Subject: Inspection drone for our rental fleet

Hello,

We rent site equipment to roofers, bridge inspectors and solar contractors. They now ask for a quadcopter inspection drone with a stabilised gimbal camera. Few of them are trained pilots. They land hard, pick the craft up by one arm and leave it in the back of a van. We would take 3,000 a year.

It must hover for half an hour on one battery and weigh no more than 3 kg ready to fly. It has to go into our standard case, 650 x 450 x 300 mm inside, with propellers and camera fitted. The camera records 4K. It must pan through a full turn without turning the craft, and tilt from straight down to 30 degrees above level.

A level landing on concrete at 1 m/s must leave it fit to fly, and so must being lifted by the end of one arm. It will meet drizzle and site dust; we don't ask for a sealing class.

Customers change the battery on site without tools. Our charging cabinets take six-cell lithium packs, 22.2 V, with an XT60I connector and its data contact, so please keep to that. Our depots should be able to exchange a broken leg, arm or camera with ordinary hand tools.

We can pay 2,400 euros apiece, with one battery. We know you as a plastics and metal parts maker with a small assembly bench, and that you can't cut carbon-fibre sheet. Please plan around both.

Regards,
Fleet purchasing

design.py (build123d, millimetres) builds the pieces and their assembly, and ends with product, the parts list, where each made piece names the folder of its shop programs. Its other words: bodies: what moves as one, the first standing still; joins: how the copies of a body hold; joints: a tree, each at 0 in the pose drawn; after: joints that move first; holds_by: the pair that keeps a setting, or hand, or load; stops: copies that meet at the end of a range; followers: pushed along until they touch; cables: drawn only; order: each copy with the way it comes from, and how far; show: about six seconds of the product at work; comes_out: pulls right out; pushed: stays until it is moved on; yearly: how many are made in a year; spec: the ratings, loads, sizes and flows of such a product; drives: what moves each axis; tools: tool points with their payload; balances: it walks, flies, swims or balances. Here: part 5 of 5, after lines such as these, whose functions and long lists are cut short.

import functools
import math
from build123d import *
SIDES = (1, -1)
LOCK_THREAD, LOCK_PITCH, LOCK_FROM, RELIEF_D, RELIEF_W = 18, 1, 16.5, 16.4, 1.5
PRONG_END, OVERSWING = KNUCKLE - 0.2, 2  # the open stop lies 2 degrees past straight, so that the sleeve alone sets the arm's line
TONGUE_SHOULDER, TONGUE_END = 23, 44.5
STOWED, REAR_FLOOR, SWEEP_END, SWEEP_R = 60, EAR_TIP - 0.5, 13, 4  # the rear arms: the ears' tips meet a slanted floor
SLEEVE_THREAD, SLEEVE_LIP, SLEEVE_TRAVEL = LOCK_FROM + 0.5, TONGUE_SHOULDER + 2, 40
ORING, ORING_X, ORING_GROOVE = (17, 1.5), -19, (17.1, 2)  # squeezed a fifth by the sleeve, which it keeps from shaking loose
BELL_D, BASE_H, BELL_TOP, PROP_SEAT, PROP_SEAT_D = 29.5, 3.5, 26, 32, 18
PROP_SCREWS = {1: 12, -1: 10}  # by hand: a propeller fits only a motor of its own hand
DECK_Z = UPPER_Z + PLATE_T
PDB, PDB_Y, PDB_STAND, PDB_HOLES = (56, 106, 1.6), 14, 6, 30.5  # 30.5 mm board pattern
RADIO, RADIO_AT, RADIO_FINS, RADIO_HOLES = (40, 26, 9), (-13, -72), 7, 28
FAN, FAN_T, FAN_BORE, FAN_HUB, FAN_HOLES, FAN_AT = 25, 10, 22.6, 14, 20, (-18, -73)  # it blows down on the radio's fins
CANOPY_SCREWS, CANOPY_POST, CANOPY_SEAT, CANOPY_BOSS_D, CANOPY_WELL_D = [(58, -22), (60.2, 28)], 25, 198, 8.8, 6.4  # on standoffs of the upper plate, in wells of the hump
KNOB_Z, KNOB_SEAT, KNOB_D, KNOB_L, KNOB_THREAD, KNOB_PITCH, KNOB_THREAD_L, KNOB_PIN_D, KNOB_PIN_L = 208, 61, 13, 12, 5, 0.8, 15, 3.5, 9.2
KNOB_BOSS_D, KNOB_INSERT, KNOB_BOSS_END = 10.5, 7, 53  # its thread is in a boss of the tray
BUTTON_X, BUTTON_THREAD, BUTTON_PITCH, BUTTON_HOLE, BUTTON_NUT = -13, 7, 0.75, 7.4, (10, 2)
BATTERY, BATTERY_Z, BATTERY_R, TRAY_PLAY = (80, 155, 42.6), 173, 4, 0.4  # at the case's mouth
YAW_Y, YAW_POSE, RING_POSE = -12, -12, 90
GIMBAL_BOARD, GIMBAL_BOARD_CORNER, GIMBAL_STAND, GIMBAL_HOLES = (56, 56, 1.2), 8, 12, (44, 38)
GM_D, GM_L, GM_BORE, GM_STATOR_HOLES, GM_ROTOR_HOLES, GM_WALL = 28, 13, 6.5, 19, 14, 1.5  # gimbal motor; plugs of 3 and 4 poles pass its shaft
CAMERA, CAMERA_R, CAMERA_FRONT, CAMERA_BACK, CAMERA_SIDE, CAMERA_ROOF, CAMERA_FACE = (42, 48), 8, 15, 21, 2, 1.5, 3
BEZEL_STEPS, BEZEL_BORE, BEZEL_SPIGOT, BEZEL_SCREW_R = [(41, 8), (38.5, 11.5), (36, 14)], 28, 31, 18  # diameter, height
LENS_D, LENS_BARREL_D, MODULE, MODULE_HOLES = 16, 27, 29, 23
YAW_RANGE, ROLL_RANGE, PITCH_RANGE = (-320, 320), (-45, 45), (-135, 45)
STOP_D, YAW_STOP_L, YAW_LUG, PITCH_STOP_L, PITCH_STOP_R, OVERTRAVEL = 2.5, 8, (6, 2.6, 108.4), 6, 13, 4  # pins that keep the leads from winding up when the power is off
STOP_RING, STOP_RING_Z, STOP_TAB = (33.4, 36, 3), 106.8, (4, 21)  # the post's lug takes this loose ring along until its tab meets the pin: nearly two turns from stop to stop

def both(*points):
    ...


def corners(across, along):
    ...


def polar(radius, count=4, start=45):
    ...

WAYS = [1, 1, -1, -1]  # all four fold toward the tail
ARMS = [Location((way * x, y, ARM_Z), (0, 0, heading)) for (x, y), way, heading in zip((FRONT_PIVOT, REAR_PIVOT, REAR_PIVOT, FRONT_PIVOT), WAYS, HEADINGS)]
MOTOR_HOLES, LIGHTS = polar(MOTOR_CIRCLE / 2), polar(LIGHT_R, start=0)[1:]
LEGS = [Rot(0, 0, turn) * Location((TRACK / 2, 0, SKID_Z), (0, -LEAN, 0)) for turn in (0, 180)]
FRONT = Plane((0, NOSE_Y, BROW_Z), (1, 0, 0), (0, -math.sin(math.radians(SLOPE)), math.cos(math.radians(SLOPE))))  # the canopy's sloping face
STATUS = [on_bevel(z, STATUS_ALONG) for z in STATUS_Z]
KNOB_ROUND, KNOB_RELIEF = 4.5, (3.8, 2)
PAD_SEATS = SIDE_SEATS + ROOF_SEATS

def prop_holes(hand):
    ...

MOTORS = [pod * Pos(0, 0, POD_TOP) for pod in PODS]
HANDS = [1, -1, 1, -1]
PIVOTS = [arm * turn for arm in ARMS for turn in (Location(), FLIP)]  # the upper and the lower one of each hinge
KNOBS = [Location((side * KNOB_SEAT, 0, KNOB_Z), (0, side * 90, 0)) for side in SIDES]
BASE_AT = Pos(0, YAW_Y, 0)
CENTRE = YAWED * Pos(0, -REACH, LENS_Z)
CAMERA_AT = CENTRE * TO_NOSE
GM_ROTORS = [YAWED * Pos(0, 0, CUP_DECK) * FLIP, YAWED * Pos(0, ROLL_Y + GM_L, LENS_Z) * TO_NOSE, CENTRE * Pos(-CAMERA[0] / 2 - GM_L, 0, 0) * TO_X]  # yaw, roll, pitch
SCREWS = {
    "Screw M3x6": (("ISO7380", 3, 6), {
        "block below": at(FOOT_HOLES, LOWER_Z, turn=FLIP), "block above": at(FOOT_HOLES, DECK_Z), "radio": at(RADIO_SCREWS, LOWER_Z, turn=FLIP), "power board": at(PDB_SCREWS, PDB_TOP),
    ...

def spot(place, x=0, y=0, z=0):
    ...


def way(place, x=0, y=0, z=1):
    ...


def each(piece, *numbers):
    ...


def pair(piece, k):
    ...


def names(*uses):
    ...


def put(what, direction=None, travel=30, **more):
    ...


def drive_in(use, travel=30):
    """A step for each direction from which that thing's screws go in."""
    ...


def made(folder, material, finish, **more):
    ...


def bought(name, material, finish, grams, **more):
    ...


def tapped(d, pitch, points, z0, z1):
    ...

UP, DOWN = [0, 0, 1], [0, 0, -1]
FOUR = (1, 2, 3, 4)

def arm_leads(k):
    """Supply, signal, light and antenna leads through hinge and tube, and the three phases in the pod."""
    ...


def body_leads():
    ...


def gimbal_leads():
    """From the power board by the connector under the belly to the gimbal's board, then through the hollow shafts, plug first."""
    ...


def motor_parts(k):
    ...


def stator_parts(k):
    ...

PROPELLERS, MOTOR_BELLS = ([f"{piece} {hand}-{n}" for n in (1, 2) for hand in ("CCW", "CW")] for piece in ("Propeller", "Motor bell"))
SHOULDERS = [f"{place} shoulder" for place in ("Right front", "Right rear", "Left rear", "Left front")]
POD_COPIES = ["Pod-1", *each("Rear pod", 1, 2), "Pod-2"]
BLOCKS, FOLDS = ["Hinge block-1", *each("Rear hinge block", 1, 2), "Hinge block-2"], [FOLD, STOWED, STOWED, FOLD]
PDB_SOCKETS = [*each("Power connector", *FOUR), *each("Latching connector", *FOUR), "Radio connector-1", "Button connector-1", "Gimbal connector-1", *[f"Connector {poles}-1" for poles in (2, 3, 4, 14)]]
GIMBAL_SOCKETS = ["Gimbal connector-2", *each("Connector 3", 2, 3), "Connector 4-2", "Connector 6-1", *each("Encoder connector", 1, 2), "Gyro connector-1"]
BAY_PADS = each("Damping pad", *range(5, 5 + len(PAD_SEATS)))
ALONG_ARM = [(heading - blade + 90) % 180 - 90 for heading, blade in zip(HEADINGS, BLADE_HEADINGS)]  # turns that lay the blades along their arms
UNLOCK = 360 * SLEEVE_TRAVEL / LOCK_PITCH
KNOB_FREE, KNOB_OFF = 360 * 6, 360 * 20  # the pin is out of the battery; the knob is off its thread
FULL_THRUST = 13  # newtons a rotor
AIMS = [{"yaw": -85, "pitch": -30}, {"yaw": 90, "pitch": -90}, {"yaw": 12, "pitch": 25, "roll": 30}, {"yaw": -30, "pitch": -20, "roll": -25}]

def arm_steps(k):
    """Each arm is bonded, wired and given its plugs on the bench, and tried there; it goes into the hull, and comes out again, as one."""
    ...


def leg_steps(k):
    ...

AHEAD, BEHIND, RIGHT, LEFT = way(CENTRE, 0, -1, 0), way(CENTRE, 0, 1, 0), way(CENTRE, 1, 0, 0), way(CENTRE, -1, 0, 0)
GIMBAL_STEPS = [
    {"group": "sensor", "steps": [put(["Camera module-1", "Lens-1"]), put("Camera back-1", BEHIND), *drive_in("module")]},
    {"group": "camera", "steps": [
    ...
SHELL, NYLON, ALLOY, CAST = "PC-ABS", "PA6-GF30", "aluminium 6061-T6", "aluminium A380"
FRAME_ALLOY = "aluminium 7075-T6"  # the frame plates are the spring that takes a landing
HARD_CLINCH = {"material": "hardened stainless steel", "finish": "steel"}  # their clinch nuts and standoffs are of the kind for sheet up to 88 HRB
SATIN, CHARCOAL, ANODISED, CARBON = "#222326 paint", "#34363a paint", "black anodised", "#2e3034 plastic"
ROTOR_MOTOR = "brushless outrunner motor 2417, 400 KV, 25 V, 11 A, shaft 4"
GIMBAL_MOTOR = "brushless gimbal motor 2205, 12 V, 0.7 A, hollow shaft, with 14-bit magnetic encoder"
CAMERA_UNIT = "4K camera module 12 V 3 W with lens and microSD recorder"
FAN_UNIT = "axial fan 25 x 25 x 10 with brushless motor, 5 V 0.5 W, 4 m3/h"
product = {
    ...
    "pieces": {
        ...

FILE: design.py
        **{name: made(name.lower().replace(" ", "_"), SHELL, SATIN) for name in SHOULDERS},
        "Canopy": made("canopy", SHELL, CHARCOAL),
        "Front panel": made("front_panel", SHELL, "#565d69 paint"),
        "Air duct": made("air_duct", SHELL, "black plastic"),
        "Intake filter": made("intake_filter", "foam", "black foam"),
        "Fan seal": made("fan_seal", "foam", "black foam"),
        "Gasket": made("gasket", "foam", "black foam"),
        "Knob": made("knob", ALLOY, ANODISED, threads=[{"male": True, "d": KNOB_THREAD, "pitch": KNOB_PITCH, "from": [0, 0, -KNOB_RELIEF[1]], "to": [0, 0, -KNOB_THREAD_L]}]),
        "Lower plate": made("lower_plate", FRAME_ALLOY, ANODISED),
        "Upper plate": made("upper_plate", FRAME_ALLOY, ANODISED),
        "Leg block": made("leg_block", ALLOY, ANODISED),
        "Tray": made("tray", SHELL, "black plastic"),
        "Damping pad": made("damping_pad", "foam", "grey foam"),
        "Battery case": made("battery_case", f"{SHELL} V0", "black plastic"),
        "Battery cap": made("battery_cap", f"{SHELL} V0", SATIN),
        "Battery gasket": made("battery_gasket", "foam", "black foam"),
        "Cell pad": made("cell_pad", "foam", "grey foam"),
        "Cell stop": made("cell_stop", "foam", "grey foam"),
        "Hinge block": made("hinge_block", ALLOY, ANODISED),
        "Rear hinge block": made("rear_hinge_block", ALLOY, ANODISED),
        "Hinge pivot": made("hinge_pivot", "stainless steel 303", "steel"),
        "Pivot liner": made("pivot_liner", "acetal (POM)", "white plastic"),
        "Hinge tongue": made("hinge_tongue", ALLOY, ANODISED, threads=[{"male": True, "d": LOCK_THREAD, "pitch": LOCK_PITCH, "from": [TONGUE_SHOULDER, 0, 0], "to": [LOCK_FROM + RELIEF_W, 0, 0]}]),
        "Hinge bush": made("hinge_bush", "phosphor bronze", "bronze"),
        "Lock sleeve": made("lock_sleeve", NYLON, "#222326 plastic", threads=[{"male": False, "d": LOCK_THREAD, "pitch": LOCK_PITCH, "from": [SLEEVE_THREAD, 0, 0], "to": [TONGUE_SHOULDER, 0, 0]}]),
        "Pod": made("pod", CAST, SATIN),
        "Rear pod": made("rear_pod", CAST, SATIN),
        "Light ring": made("light_ring", "acrylic", "#4f9a3c plastic"),
        "Stub": made("stub", SHELL, SATIN),
        "Propeller cap": made("propeller_cap", ALLOY, ANODISED),
        "Leg socket": made("leg_socket", ALLOY, ANODISED),
        "Leg collar": made("leg_collar", ALLOY, ANODISED),
        "Tee": made("tee", NYLON, "black plastic"),
        "Skid cap": made("skid_cap", "rubber EPDM", "black rubber"),
        "Gimbal bracket": made("gimbal_bracket", ALLOY, ANODISED),
        "Hanger plate": made("hanger_plate", ALLOY, ANODISED),
        "Carrier plate": made("carrier_plate", ALLOY, ANODISED),
        "Base cover": made("base_cover", SHELL, SATIN),
        "Yaw cup": made("yaw_cup", ALLOY, ANODISED),
        "Yaw arm": made("yaw_arm", NYLON, SATIN),
        "Link cover": made("link_cover", "ABS", "#222326 plastic"),
        "Stop ring": made("stop_ring", "acetal (POM)", "black plastic"),
        "Roll cover": made("roll_cover", ALLOY, ANODISED),
        "Yoke": made("yoke", NYLON, SATIN),
        "Idler arm": made("idler_arm", NYLON, SATIN),
        "Cheek cover": made("cheek_cover", SHELL, CHARCOAL),
        "Camera housing": made("camera_housing", ALLOY, ANODISED),
        "Camera back": made("camera_back", ALLOY, ANODISED),
        "Bezel": made("bezel", SHELL, SATIN),
        "Counterweight": made("counterweight", "stainless steel 304", "steel"),
        "Trunnion": made("trunnion", ALLOY, "aluminium"),
        "Power board": made("power_board", "FR4", "green"),
        "Gimbal board": made("gimbal_board", "FR4", "green"),
        "Light board": made("light_board", "FR4", "green"),
        "Antenna board": made("antenna_board", "FR4", "green"),
        "Gyro board": made("gyro_board", "FR4", "green"),
        "Arm tube": bought("carbon fibre tube 15 x 13, cut to length", "carbon fibre", CARBON, 10.5),
        "Strut": bought("carbon fibre tube 12 x 10, cut to length", "carbon fibre", CARBON, 6.4),
        "Skid": bought("carbon fibre tube 10 x 8, cut to length", "carbon fibre", CARBON, 8.2),
        "Motor base": bought(ROTOR_MOTOR, "aluminium 7075", ANODISED, 6, threads=tapped(3, 0.5, MOTOR_HOLES, 0, BASE_H)),
        "Motor windings": bought(ROTOR_MOTOR, "copper on silicon steel", "copper", 34),
        "Motor bearing": bought(ROTOR_MOTOR, "bearing steel", "steel", 1),
        **{f"Motor bell {name}": bought(ROTOR_MOTOR, "aluminium and steel", ANODISED, 30, threads=tapped(3, 0.5, prop_holes(hand), PROP_SEAT, PROP_SEAT - 7)) for name, hand in (("CCW", 1), ("CW", -1))},
        **{f"Propeller {name}": bought(f"carbon fibre propeller 13 x 5.5 inch, {name}, balanced, for a 4 mm pilot and two M3 screws {PROP_SCREWS[hand]} apart", "carbon fibre", "#1c1d1f plastic", 15)
           for name, hand in (("CCW", 1), ("CW", -1))},
        "Speed controller": bought("brushless speed controller 20 A, 25 V, potted, with current limit and speed governor", "FR4 and aluminium", "dark blue plastic", 4),
        "Thermal pad": bought("self-adhesive thermal pad 0.5", "acrylic foam", "light grey plastic", 0.3),
        "Gimbal stator": bought(GIMBAL_MOTOR, "aluminium 7075", ANODISED, 5, threads=tapped(2, 0.4, polar(GM_STATOR_HOLES / 2), 0, 3.2)),
        "Gimbal windings": bought(GIMBAL_MOTOR, "copper on silicon steel", "copper", 8),
        "Gimbal motor bearing": bought(GIMBAL_MOTOR, "bearing steel", "steel", 0.6),
        "Gimbal rotor": bought(GIMBAL_MOTOR, "aluminium and steel", ANODISED, 10, threads=tapped(2, 0.4, polar(GM_ROTOR_HOLES / 2), GM_L, GM_L - 3.2)),
        "Idler outer ring": {"bought": "BEARING 688"},
        "Idler inner ring": {"bought": "BEARING 688"},
        "Pod grommet": bought("nylon cable bush for an 11 mm hole", "PA6", "black plastic", 0.3),
        "Phase grommet": bought("nylon cable bush for a 5.5 mm hole", "PA6", "black plastic", 0.05),
        "Block grommet": bought("rubber strain-relief bush for a 10 mm hole and a 6.5 mm cable", "rubber EPDM", "black rubber", 0.2),
        "Disc spring": bought("disc spring DIN 2093 B, 12.5 x 6.2 x 0.5, 293 N", "spring steel 51CrV4", "blackened steel", 0.36, flexible=True),
        "Slot grommet": bought("oval rubber grommet for a 29 x 6 slot, 1.5 mm panel", "rubber EPDM", "black rubber", 0.3),
        "Sleeve ring": {"bought": f"ORING {ORING[0]}x{ORING[1]}"},
        "Knob washer": bought("rubber washer 5 x 11 x 1", "rubber EPDM", "black rubber", 0.1),
        "Trunnion grommet": bought("nylon cable bush for a 6.5 mm hole", "PA6", "black plastic", 0.06),
        "Damper": bought("gimbal damper ball 14 x 20, for 8 mm holes", "silicone", "black rubber", 2),
        "Camera module": bought(CAMERA_UNIT, "FR4, aluminium and glass", "#0c0d0e plastic", 22, threads=tapped(2, 0.4, corners(MODULE_HOLES, MODULE_HOLES), -CAMERA_BACK, 3.5 - CAMERA_BACK)),
        "Lens": bought(CAMERA_UNIT, "glass", "#1f8c8c plastic", 1.5),
        "Memory card": bought("microSD card", "epoxy", "black plastic", 0.25),
        "Card plug": bought("silicone dust plug for a microSD slot", "silicone", "black rubber", 0.1),
        "Window": bought("tinted glass window 30.8 x 1.1 (neutral-density filter)", "glass", "#0e2a2e clear", 2),
        "Cell pack": bought("lithium-ion battery of 6 pouch cells, 22.2 V 7.5 Ah 75 A (10 C), with protection and balancing board, data line, 60 A fuse and thermistor", "lithium pouch cells", "silver plastic", 720),
        "Charge gauge": bought("self-adhesive charge gauge, membrane key with four LEDs", "PET", "dark grey plastic", 0.4),
        "Battery plug": bought("XT60I female panel connector 60 A with a data contact", "PA6 and brass", "yellow plastic", 4.3),
        "Battery socket": bought("XT60I male panel connector 60 A with a data contact", "PA6 and brass", "yellow plastic", 4.5),
        "Power connector": bought("XT30PW board connector with plug, 15 A", "PA6 and brass", "yellow plastic", 2),
        "Latching connector": bought("JST GH latching board connector with plug, 4 poles", "PA6 and brass", "white plastic", 0.25),
        "Radio connector": bought("JST GH latching board connector with plug, 5 poles", "PA6 and brass", "white plastic", 0.3),
        "Button connector": bought("JST GH latching board connector with plug, 3 poles", "PA6 and brass", "white plastic", 0.2),

        "Gimbal connector": bought("Molex Pico-Lock latching board connector with plug, 4 poles, 3 A", "PA6 and brass", "black plastic", 0.25),
        "Belly socket": bought("Micro-Fit wire-to-wire connector, socket half, 4 poles, 5 A", "PA6 and brass", "black plastic", 1.2),
        "Belly plug": bought("Micro-Fit wire-to-wire connector, latching plug half, 4 poles, 5 A", "PA6 and brass", "black plastic", 0.9),
        "Encoder connector": bought("JST SUR board connector with plug, 3 poles", "PA6 and brass", "white plastic", 0.06),
        "Gyro connector": bought("JST SUR board connector with plug, 4 poles", "PA6 and brass", "white plastic", 0.07),
        "Connector 2": bought("JST SH board connector with plug, 2 poles", "PA6 and brass", "white plastic", 0.1),
        "Connector 3": bought("JST SH board connector with plug, 3 poles", "PA6 and brass", "white plastic", 0.12),
        "Connector 4": bought("JST SH board connector with plug, 4 poles", "PA6 and brass", "white plastic", 0.15),
        "Connector 6": bought("JST SH board connector with plug, 6 poles", "PA6 and brass", "white plastic", 0.2),
        "Connector 14": bought("JST SH board connector with plug, 14 poles", "PA6 and brass", "white plastic", 0.4),
        "Flight controller": bought("flight controller 5 V 2 W with gyros, accelerometers and barometer", "aluminium and FR4", "orange plastic", 30),
        "Satellite receiver": bought("satellite receiver 5 V 0.3 W", "ceramic and FR4", "#c9b48a plastic", 14),
        "Compass": bought("three-axis compass module 5 V, potted", "FR4", "dark blue plastic", 0.8),
        "USB socket": bought("sealed USB-C panel socket with lead", "PA6 and brass", "black plastic", 1),
        "Radio": bought("video and control radio 12 V 6 W with heat sink", "aluminium", "aluminium", 32, threads=tapped(3, 0.5, both((RADIO_HOLES / 2, 0)), 0, 6)),
        "Fan frame": bought(FAN_UNIT, "pbt, glass-filled", "black plastic", 4.6),
        "Fan rotor": bought(FAN_UNIT, "pbt, glass-filled", "dark grey plastic", 3.2),
        "Nose lamp": bought("white LED lamp module 12 V 0.5 W", "PC", "white plastic", 1),
        "Status LED": {"bought": "LED 3", "finish": "white plastic"},
        "Safety button": bought("sealed push button 7 mm, latching, changeover, 30 V 0.5 A", "PA6 and brass", "red plastic", 1.5,
                                threads=[{"male": True, "d": BUTTON_THREAD, "pitch": BUTTON_PITCH, "from": [0, 0, 0], "to": [0, 0, -6]}]),
        "Button nut": bought("panel nut M7 x 0.75", "brass", "nickel", 0.8, threads=tapped(BUTTON_THREAD, BUTTON_PITCH, [(0, 0)], 0, BUTTON_NUT[1])),
        "Large washer": bought("large or penny washer ISO7093 M3, 9 x 0.8, zinc steel", "steel", "zinc steel", 0.35),
        "Catch nut": {"bought": "ISO10511 M3"},
        "Yaw stop": {"bought": f"ISO2338 {STOP_D}x{YAW_STOP_L}", "finish": "blackened steel"},
        "Pitch stop": {"bought": f"ISO2338 {STOP_D}x{PITCH_STOP_L}"},
        "Insert M5": {"bought": f"INSERT M5x{KNOB_INSERT}"},
        "Canopy standoff": {"bought": f"STANDOFF M3x{CANOPY_POST}", **HARD_CLINCH},
        "Clinch nut M3": {"bought": "CLINCH M3", **HARD_CLINCH},
        "Clinch nut M2.5": {"bought": "CLINCH M2.5", **HARD_CLINCH},
        "Short standoff": {"bought": f"STANDOFF M3x{PDB_STAND}", **HARD_CLINCH},
        "Long standoff": {"bought": f"STANDOFF M3x{GIMBAL_STAND}"},
        **{kind: {"bought": f"{standard} {'' if standard == 'TAPPING' else 'M'}{d}x{length}", "finish": "brass" if kind == "Mount screw" else "blackened steel"} for kind, ((standard, d, length), _) in SCREWS.items()},
    },
    "bodies": {
        "frame": ["Hull-1"],
        **{f"arm {k}": [*[f"{piece}-{k}" for piece in ("Hinge tongue", "Arm tube", "Pod grommet", "Phase grommet", "Light ring", "Light board", "Thermal pad", "Speed controller", "Stub", "Antenna board")],
                        POD_COPIES[k - 1], *pair("Hinge bush", k), *pair("Disc spring", k), *motor_parts(k), *names(f"motor {k}", f"stub {k}", f"tube {k}", f"pod {k}")] for k in FOUR},
        **{f"sleeve {k}": [f"Lock sleeve-{k}"] for k in FOUR},
        **{f"rotor {k}": [MOTOR_BELLS[k - 1], PROPELLERS[k - 1], f"Propeller cap-{k}", *names(f"propeller {k}")] for k in FOUR},
        "yaw arm": ["Yaw arm-1", "Link cover-1", "Gimbal rotor-1", "Roll cover-1", *stator_parts(2), *names("yaw rotor", "roll stator", "roll cover")],
        "yoke": ["Yoke-1", "Idler arm-1", "Gimbal rotor-2", "Idler outer ring-1", *each("Cheek cover", 1, 2), "Counterweight-1", *stator_parts(3), *names("roll rotor", "pitch stator", "idler arm", "cheek 1", "cheek 2")],
        "camera": ["Camera housing-1", "Camera back-1", "Bezel-1", "Window-1", "Camera module-1", "Lens-1", "Gyro board-1", "Trunnion-1", "Trunnion grommet-1", "Idler inner ring-1", "Gimbal rotor-3",
                   "Pitch stop-1", "Memory card-1", "Card plug-1", *names("pitch rotor", "bezel", "module", "camera back")],
        "battery": ["Battery case-1", "Battery cap-1", "Battery gasket-1", "Charge gauge-1", "Cell pack-1", "Cell pad-1", *each("Cell stop", 1, 2), "Battery plug-1", *names("plug")],
        "stop ring": ["Stop ring-1"],
        "right knob": ["Knob-1"],
        "left knob": ["Knob-2"],
        "fan rotor": ["Fan rotor-1"],
    },
    "joins": [
        *[[f"{name}-1", "Hull-1", "glue"] for name in SHOULDERS], ["Link cover-1", "Yaw arm-1", "glue"],
        ["Front panel-1", "Canopy-1", "glue"], ["Air duct-1", "Canopy-1", "glue"], *[[foam, "Canopy-1", "glue"] for foam in each("Intake filter", 1, 2)],
        ["Gasket-1", "Hull-1", "glue"], ["Fan seal-1", "Upper plate-1", "glue"], ["Nose lamp-1", "Hull-1", "glue"], ["USB socket-1", "Hull-1", "glue"],
        ["Belly socket-1", "Hull-1", "glue"], ["Belly plug-1", "Belly socket-1", "snap"],
        *[[washer, "Canopy-1", "glue"] for washer in each("Knob washer", 1, 2)], *[[grommet, "Upper plate-1", "snap"] for grommet in each("Slot grommet", 1, 2)],
        *[[led, "Hull-1", "glue"] for led in each("Status LED", 1, 2, 3)],
        *[[insert, "Tray-1", "press"] for insert in each("Insert M5", 1, 2)],  # knurled and melted in
        *[[part, "Lower plate-1", "press"] for part in each("Clinch nut M3", *range(1, 7)) + each("Short standoff", *FOUR)],  # nuts and standoffs clinch the sheet
        *[[part, "Upper plate-1", "press"] for part in each("Clinch nut M3", *range(7, 11)) + each("Clinch nut M2.5", 1, 2) + each("Canopy standoff", *FOUR)],
        *[[part, "Carrier plate-1", "press"] for part in each("Long standoff", *FOUR)],
        *[[part, "Power board-1", "solder"] for part in PDB_SOCKETS], *[[part, "Gimbal board-1", "solder"] for part in GIMBAL_SOCKETS],
        *[[foam, "Cell pack-1", "glue"] for foam in each("Cell stop", 1, 2)], ["Cell pad-1", "Battery cap-1", "glue"], ["Battery gasket-1", "Battery cap-1", "glue"], ["Charge gauge-1", "Battery cap-1", "glue"],
        ["Cell pack-1", "Battery case-1", "glue"], ["Battery cap-1", "Battery case-1", "glue"],
        *[[pad, other, "glue"] for pad in each("Damping pad", *FOUR) for other in ("Tray-1", "Flight controller-1")], *[[part, "Tray-1", "glue"] for part in (*BAY_PADS, "Compass-1")],
        *[[f"{a}-{k}", f"{b}-{k}", "glue"] for k in FOUR for a, b in (("Arm tube", "Hinge tongue"), ("Speed controller", "Thermal pad"), ("Antenna board", "Stub"))],
        *[[f"{part}-{k}", POD_COPIES[k - 1], "glue"] for k in FOUR for part in ("Arm tube", "Light ring", "Pod grommet", "Phase grommet", "Light board", "Thermal pad")],
        *[[screw, f"Arm tube-{k}", "glue"] for k in FOUR for screw in names(f"tube {k}", f"pod {k}")],  # driven flush while the tube's epoxy is wet, which locks them
        *[[f"Pivot liner-{n}", f"Hinge pivot-{n}", "press"] for n in range(1, len(PIVOTS) + 1)],
        *[[bush, f"Hinge tongue-{k}", "press"] for k in FOUR for bush in pair("Hinge bush", k)], *[[f"Block grommet-{k}", BLOCKS[k - 1], "press"] for k in FOUR],
        *[[f"{a}-{k}", f"{b}-{k}", "glue"] for k in (1, 2) for a, b in (("Strut", "Leg collar"), ("Strut", "Tee"), ("Skid", "Tee"))],
        *[[cap, f"Skid-{k}", "press"] for k in (1, 2) for cap in pair("Skid cap", k)],
        *[[damper, plate, "snap"] for damper in each("Damper", *FOUR) for plate in ("Hanger plate-1", "Carrier plate-1")],
        ["Window-1", "Bezel-1", "glue"], ["Gyro board-1", "Camera housing-1", "glue"], ["Trunnion-1", "Camera housing-1", "press"], ["Trunnion grommet-1", "Trunnion-1", "glue"],
        ["Counterweight-1", "Cheek cover-1", "glue"], ["Card plug-1", "Camera back-1", "press"],
        ["Idler outer ring-1", "Idler arm-1", "glue"], ["Idler inner ring-1", "Trunnion-1", "press"], ["Yaw stop-1", "Yaw cup-1", "press"], ["Pitch stop-1", "Camera housing-1", "press"],
    ],
    "joints": [
        *[{"name": f"fold {k}", "type": "hinge", "on": "frame", "moves": f"arm {k}", "at": spot(ARMS[k - 1]), "axis": [0, 0, WAYS[k - 1]], "range": [-OVERSWING, FOLDS[k - 1]],
           "holds_by": [f"Disc spring-{2 * k - 1}", f"Hinge pivot-{2 * k - 1}"],  # at any angle; in flight the sleeve locks it
           "after": {f"lock {k}": UNLOCK, f"rotor {k}": ALONG_ARM[k - 1]} if k == rear else
                    {f"lock {k}": UNLOCK, f"lock {rear}": UNLOCK, f"rotor {k}": ALONG_ARM[k - 1], f"rotor {rear}": ALONG_ARM[rear - 1], f"fold {rear}": STOWED}}
          for k, rear in zip(FOUR, (2, 2, 3, 3))],
        *[{"name": f"lock {k}", "type": "screw", "on": f"arm {k}", "moves": f"sleeve {k}", "at": spot(ARMS[k - 1]), "axis": way(ARMS[k - 1], 1, 0, 0), "pitch": LOCK_PITCH,
           "range": [0, UNLOCK], "comes_out": True} for k in FOUR],  # six turns free the sleeve; it then slides, and stays on the tube
        *[{"name": f"rotor {k}", "type": "hinge", "on": f"arm {k}", "moves": f"rotor {k}", "at": spot(MOTORS[k - 1]), "axis": UP} for k in FOUR],
        {"name": "yaw", "type": "hinge", "on": "frame", "moves": "yaw arm", "at": spot(GM_ROTORS[0]), "axis": UP, "range": [end - YAW_POSE for end in YAW_RANGE]},
        {"name": "roll", "type": "hinge", "on": "yaw arm", "moves": "yoke", "at": spot(GM_ROTORS[1]), "axis": AHEAD, "range": list(ROLL_RANGE)},
        {"name": "pitch", "type": "hinge", "on": "yoke", "moves": "camera", "at": spot(CENTRE), "axis": LEFT, "range": list(PITCH_RANGE)},  # the three ranges are the controller's; stop pins end yaw and pitch 6 to 15 degrees beyond
        {"name": "stop ring", "type": "hinge", "on": "frame", "moves": "stop ring", "at": spot(BASE_AT, z=STOP_RING_Z), "axis": UP},
        *[{"name": knob, "type": "screw", "on": "frame", "moves": knob, "at": spot(place), "axis": way(place), "pitch": KNOB_PITCH, "range": [0, KNOB_OFF], "comes_out": True}
          for knob, place in zip(("right knob", "left knob"), KNOBS)],
        {"name": "battery", "type": "slide", "on": "frame", "moves": "battery", "at": [0, 0, BATTERY_Z], "axis": [0, 1, 0], "range": [0, 110], "comes_out": True,
         "after": {"right knob": KNOB_FREE, "left knob": KNOB_FREE}},
        {"name": "fan", "type": "hinge", "on": "frame", "moves": "fan rotor", "at": [*FAN_AT, DECK_Z], "axis": UP},
    ],
    "followers": [{"joint": "stop ring", "between": ["Stop ring-1", "Yaw arm-1"], "pushed": True}],
    "stops": [
        *[{"joint": f"fold {k}", "at": end, "between": [f"Hinge tongue-{k}", BLOCKS[k - 1]]} for k in FOUR for end in (-OVERSWING, FOLDS[k - 1])],
        {"joint": "battery", "at": 0, "between": ["Battery case-1", "Tray-1"]},
    ],
    "drives": [
        *[{"joint": f"rotor {k}", "by": [f"Motor base-{k}", MOTOR_BELLS[k - 1]], "rated": 0.13, "peak": 0.25, "speed": 7000 * 6} for k in FOUR],
        *[{"joint": axis, "by": [f"Gimbal stator-{k}", f"Gimbal rotor-{k}"], "rated": 0.03, "peak": 0.06, "speed": 300} for k, axis in enumerate(("yaw", "roll", "pitch"), 1)],
        {"joint": "fan", "by": ["Fan frame-1", "Fan rotor-1"], "rated": 0.0002, "peak": 0.0004, "speed": 10000 * 6},
    ],
    "tools": [{"on": "Bezel-1", "at": spot(CAMERA_AT, z=CAMERA_FRONT + BEZEL_STEPS[-1][1]), "payload_kg": 0.01}],  # the camera is the payload; it can take a filter
    # Rails: 22.2 V (25.2 full) from the 75 A pack through its 60 A fuse and protection board, the 60 A XT60I, and the power board's shunt and main switch (50 A).
    # 12 A hovering, 36 to 40 A at full thrust, 47 A at the very most: each speed controller limits its motor to 11 A and governs it to 7000 rpm, however full the pack.
    # Three converters on that board: 12 V 3 A for the gimbal alone (2.4 A at its motors' peak); 12 V 1 A for radio and, behind a resettable fuse, the lights; 5 V 1.5 A. A fourth on the gimbal board: 3.3 V 80 mA.
    # Rotor motors: each has its speed controller in the pod (a 15 A fuse, an XT30 with red on its plus contact and an AWG 18 pair, 11 A at most; white lead: throttle; three AWG 20 phases, 11 A). No brakes or encoders.
    # Lights: 12 V by the grey lead in each arm, the nose lamp and the status LEDs from the power board. Antennas: a coaxial lead from the radio to each stub.
    # Flight controller: the 14-pole lead (5 V, four throttles, current, voltage, buzzer, the pack's data, radio, gimbal); receiver, compass and USB socket hang on it. Radio 12 V.
    # No plug fits a wrong socket: the fan's has 2 poles, the nose lamp's 3 and the status LEDs' 4; of the latching ones the button's has 3, each arm's 4 and the radio's 5.
    # Gimbal: 12 V and its serial line by the latching connector under the belly and the slack lead, on 3 A contacts; its board drives three motors and reads their encoders (6 poles for yaw, twice 3 for roll and pitch), and feeds camera and gyro (4 poles each). Encoders and gyro have the smaller SUR plugs, which fit no socket that carries 12 V.
    # Video: the camera records 4K on its card, started by its control line; its live video goes by the gimbal board, the slack lead and the power board to the radio.
    # Stop: the safety button's ON contact closes the main switch, softly, and a latch on the board holds it, so that an open lead or contact is harmless in flight.
    # Its OFF contact drops the latch, and so cuts every drive. The transmitter disarms the throttles.
    "cables": [*[cable for k in FOUR for cable in arm_leads(k)], *body_leads(), *gimbal_leads()],
    "order": [
        put("Hull-1"), *[put(f"{name}-1", way(arm, 1, 0, 0)) for name, arm in zip(SHOULDERS, ARMS)],
        put("Nose lamp-1", [0, 1, 0], 15), put(each("Status LED", 1, 2, 3), way(STATUS[0].location, z=-1), 12), put("USB socket-1", [0, 1, 0], 15), put("Belly socket-1", DOWN),
        {"group": "power board", "steps": [put("Power board-1"), put(PDB_SOCKETS, UP, 10)]},
        {"group": "lower deck", "steps": [
            put("Lower plate-1"), put(each("Clinch nut M3", *range(1, 7)), UP), put(each("Short standoff", *FOUR), DOWN), put("Radio-1", UP), *drive_in("radio"), put("@power board", UP), *drive_in("power board")]},
        put("@lower deck", UP, 70), *drive_in("hull"), put("Safety button-1", [0, 1, 0]), put("Button nut-1", [0, -1, 0], 18),
        *[step for k in FOUR for step in arm_steps(k)], *drive_in("block below"),  # the arms and the belly's socket are plugged in while the frame is open
        *[put(f"Leg block-{k}", path=[[-4 * side, 0, 0], [0, 0, 60]]) for k, side in enumerate(SIDES, 1)],
        {"group": "upper deck", "steps": [
            put("Upper plate-1"), put(each("Clinch nut M3", *range(7, 11)) + each("Clinch nut M2.5", 1, 2) + each("Canopy standoff", *FOUR), DOWN), put(each("Slot grommet", 1, 2), UP),
            put(["Fan frame-1", "Fan rotor-1"], UP), *drive_in("fan"), put("Fan seal-1", UP)]},
        put("@upper deck", UP, 45), *drive_in("block above"),
        *[put(f"Leg socket-{k}", way(leg, z=-1)) for k, leg in enumerate(LEGS, 1)], *drive_in("leg sockets", 60),
        {"group": "tray", "steps": [
            put("Tray-1"), put("Insert M5-1", [1, 0, 0]), put("Insert M5-2", [-1, 0, 0]), put("Battery socket-1", [0, -1, 0]), put(each("Large washer", 1, 2), [0, -1, 0]), *drive_in("socket"), *[put(pad, way(seat.location), 10) for pad, seat in zip(BAY_PADS, PAD_SEATS)],
            put(each("Damping pad", *FOUR), UP), put("Flight controller-1", UP), put("Compass-1", UP), put("Satellite receiver-1", UP), *drive_in("receiver")]},
        put("@tray", UP, 45), *drive_in("tray", 50),
        *[step for k in (1, 2) for step in leg_steps(k)], *GIMBAL_STEPS,
        put("Gasket-1", UP),
        {"group": "canopy", "steps": [put("Canopy-1"), put("Knob washer-1", [1, 0, 0]), put("Knob washer-2", [-1, 0, 0]),
                                      put(each("Intake filter", 1, 2), path=[[0, 5, 0], [0, 0, -45]]), put("Air duct-1", DOWN, 60),
                                      put("Front panel-1", way(FRONT.location)), *drive_in("panel")]},
        put("@canopy", UP, 60), *drive_in("canopy"),
        {"group": "cells", "steps": [put("Cell pack-1"), put(each("Cell stop", 1, 2), [0, -1, 0])]},
        {"group": "cap", "steps": [put("Battery cap-1"), put("Battery gasket-1", [0, -1, 0]), put("Cell pad-1", [0, -1, 0]), put("Charge gauge-1", [0, 1, 0])]},
        {"group": "battery", "steps": [put("Battery case-1"), put("@cells", [0, 1, 0], 160), put("Battery plug-1", [0, -1, 0]), *drive_in("plug"),  # its leads are drawn out through the well and soldered there
                                       put("@cap", [0, 1, 0])]},
        put("@battery", [0, 1, 0], 170), put("Knob-1", [1, 0, 0]), put("Knob-2", [-1, 0, 0]),
        *[step for k in FOUR for step in (put(PROPELLERS[k - 1], UP), put(f"Propeller cap-{k}", UP), *drive_in(f"propeller {k}"))],
    ],
    "show": [
        *[{"move": {**{f"rotor {k}": hand * 720 * n for k, hand in zip(FOUR, HANDS)}, "fan": 720 * n, **aim}, "light": True, "seconds": 1.2, "steady": True} for n, aim in enumerate(AIMS, 1)],
        {"move": {**{f"rotor {k}": hand * 720 * len(AIMS) + turn for k, hand, turn in zip(FOUR, HANDS, ALONG_ARM)}, **{f"lock {k}": UNLOCK for k in FOUR}, "yaw": -YAW_POSE, "pitch": 0, "roll": 0}, "seconds": 0.8},
        {"move": {f"fold {k}": FOLDS[k - 1] for k in FOUR}, "seconds": 1.2},
    ],
    # Hover takes 280 W: half an hour leaves 15 % in the 166 Wh pack, and flown empty it gives 35 minutes.
    "spec": {"grams": 2500, "volts": 22.2, "watts": 280, "run_hours": 0.5,
             "loads": [{"on": POD_COPIES[k - 1], "newtons": FULL_THRUST, "way": UP, "at": spot(MOTORS[k - 1])} for k in (1, 2)]},
}
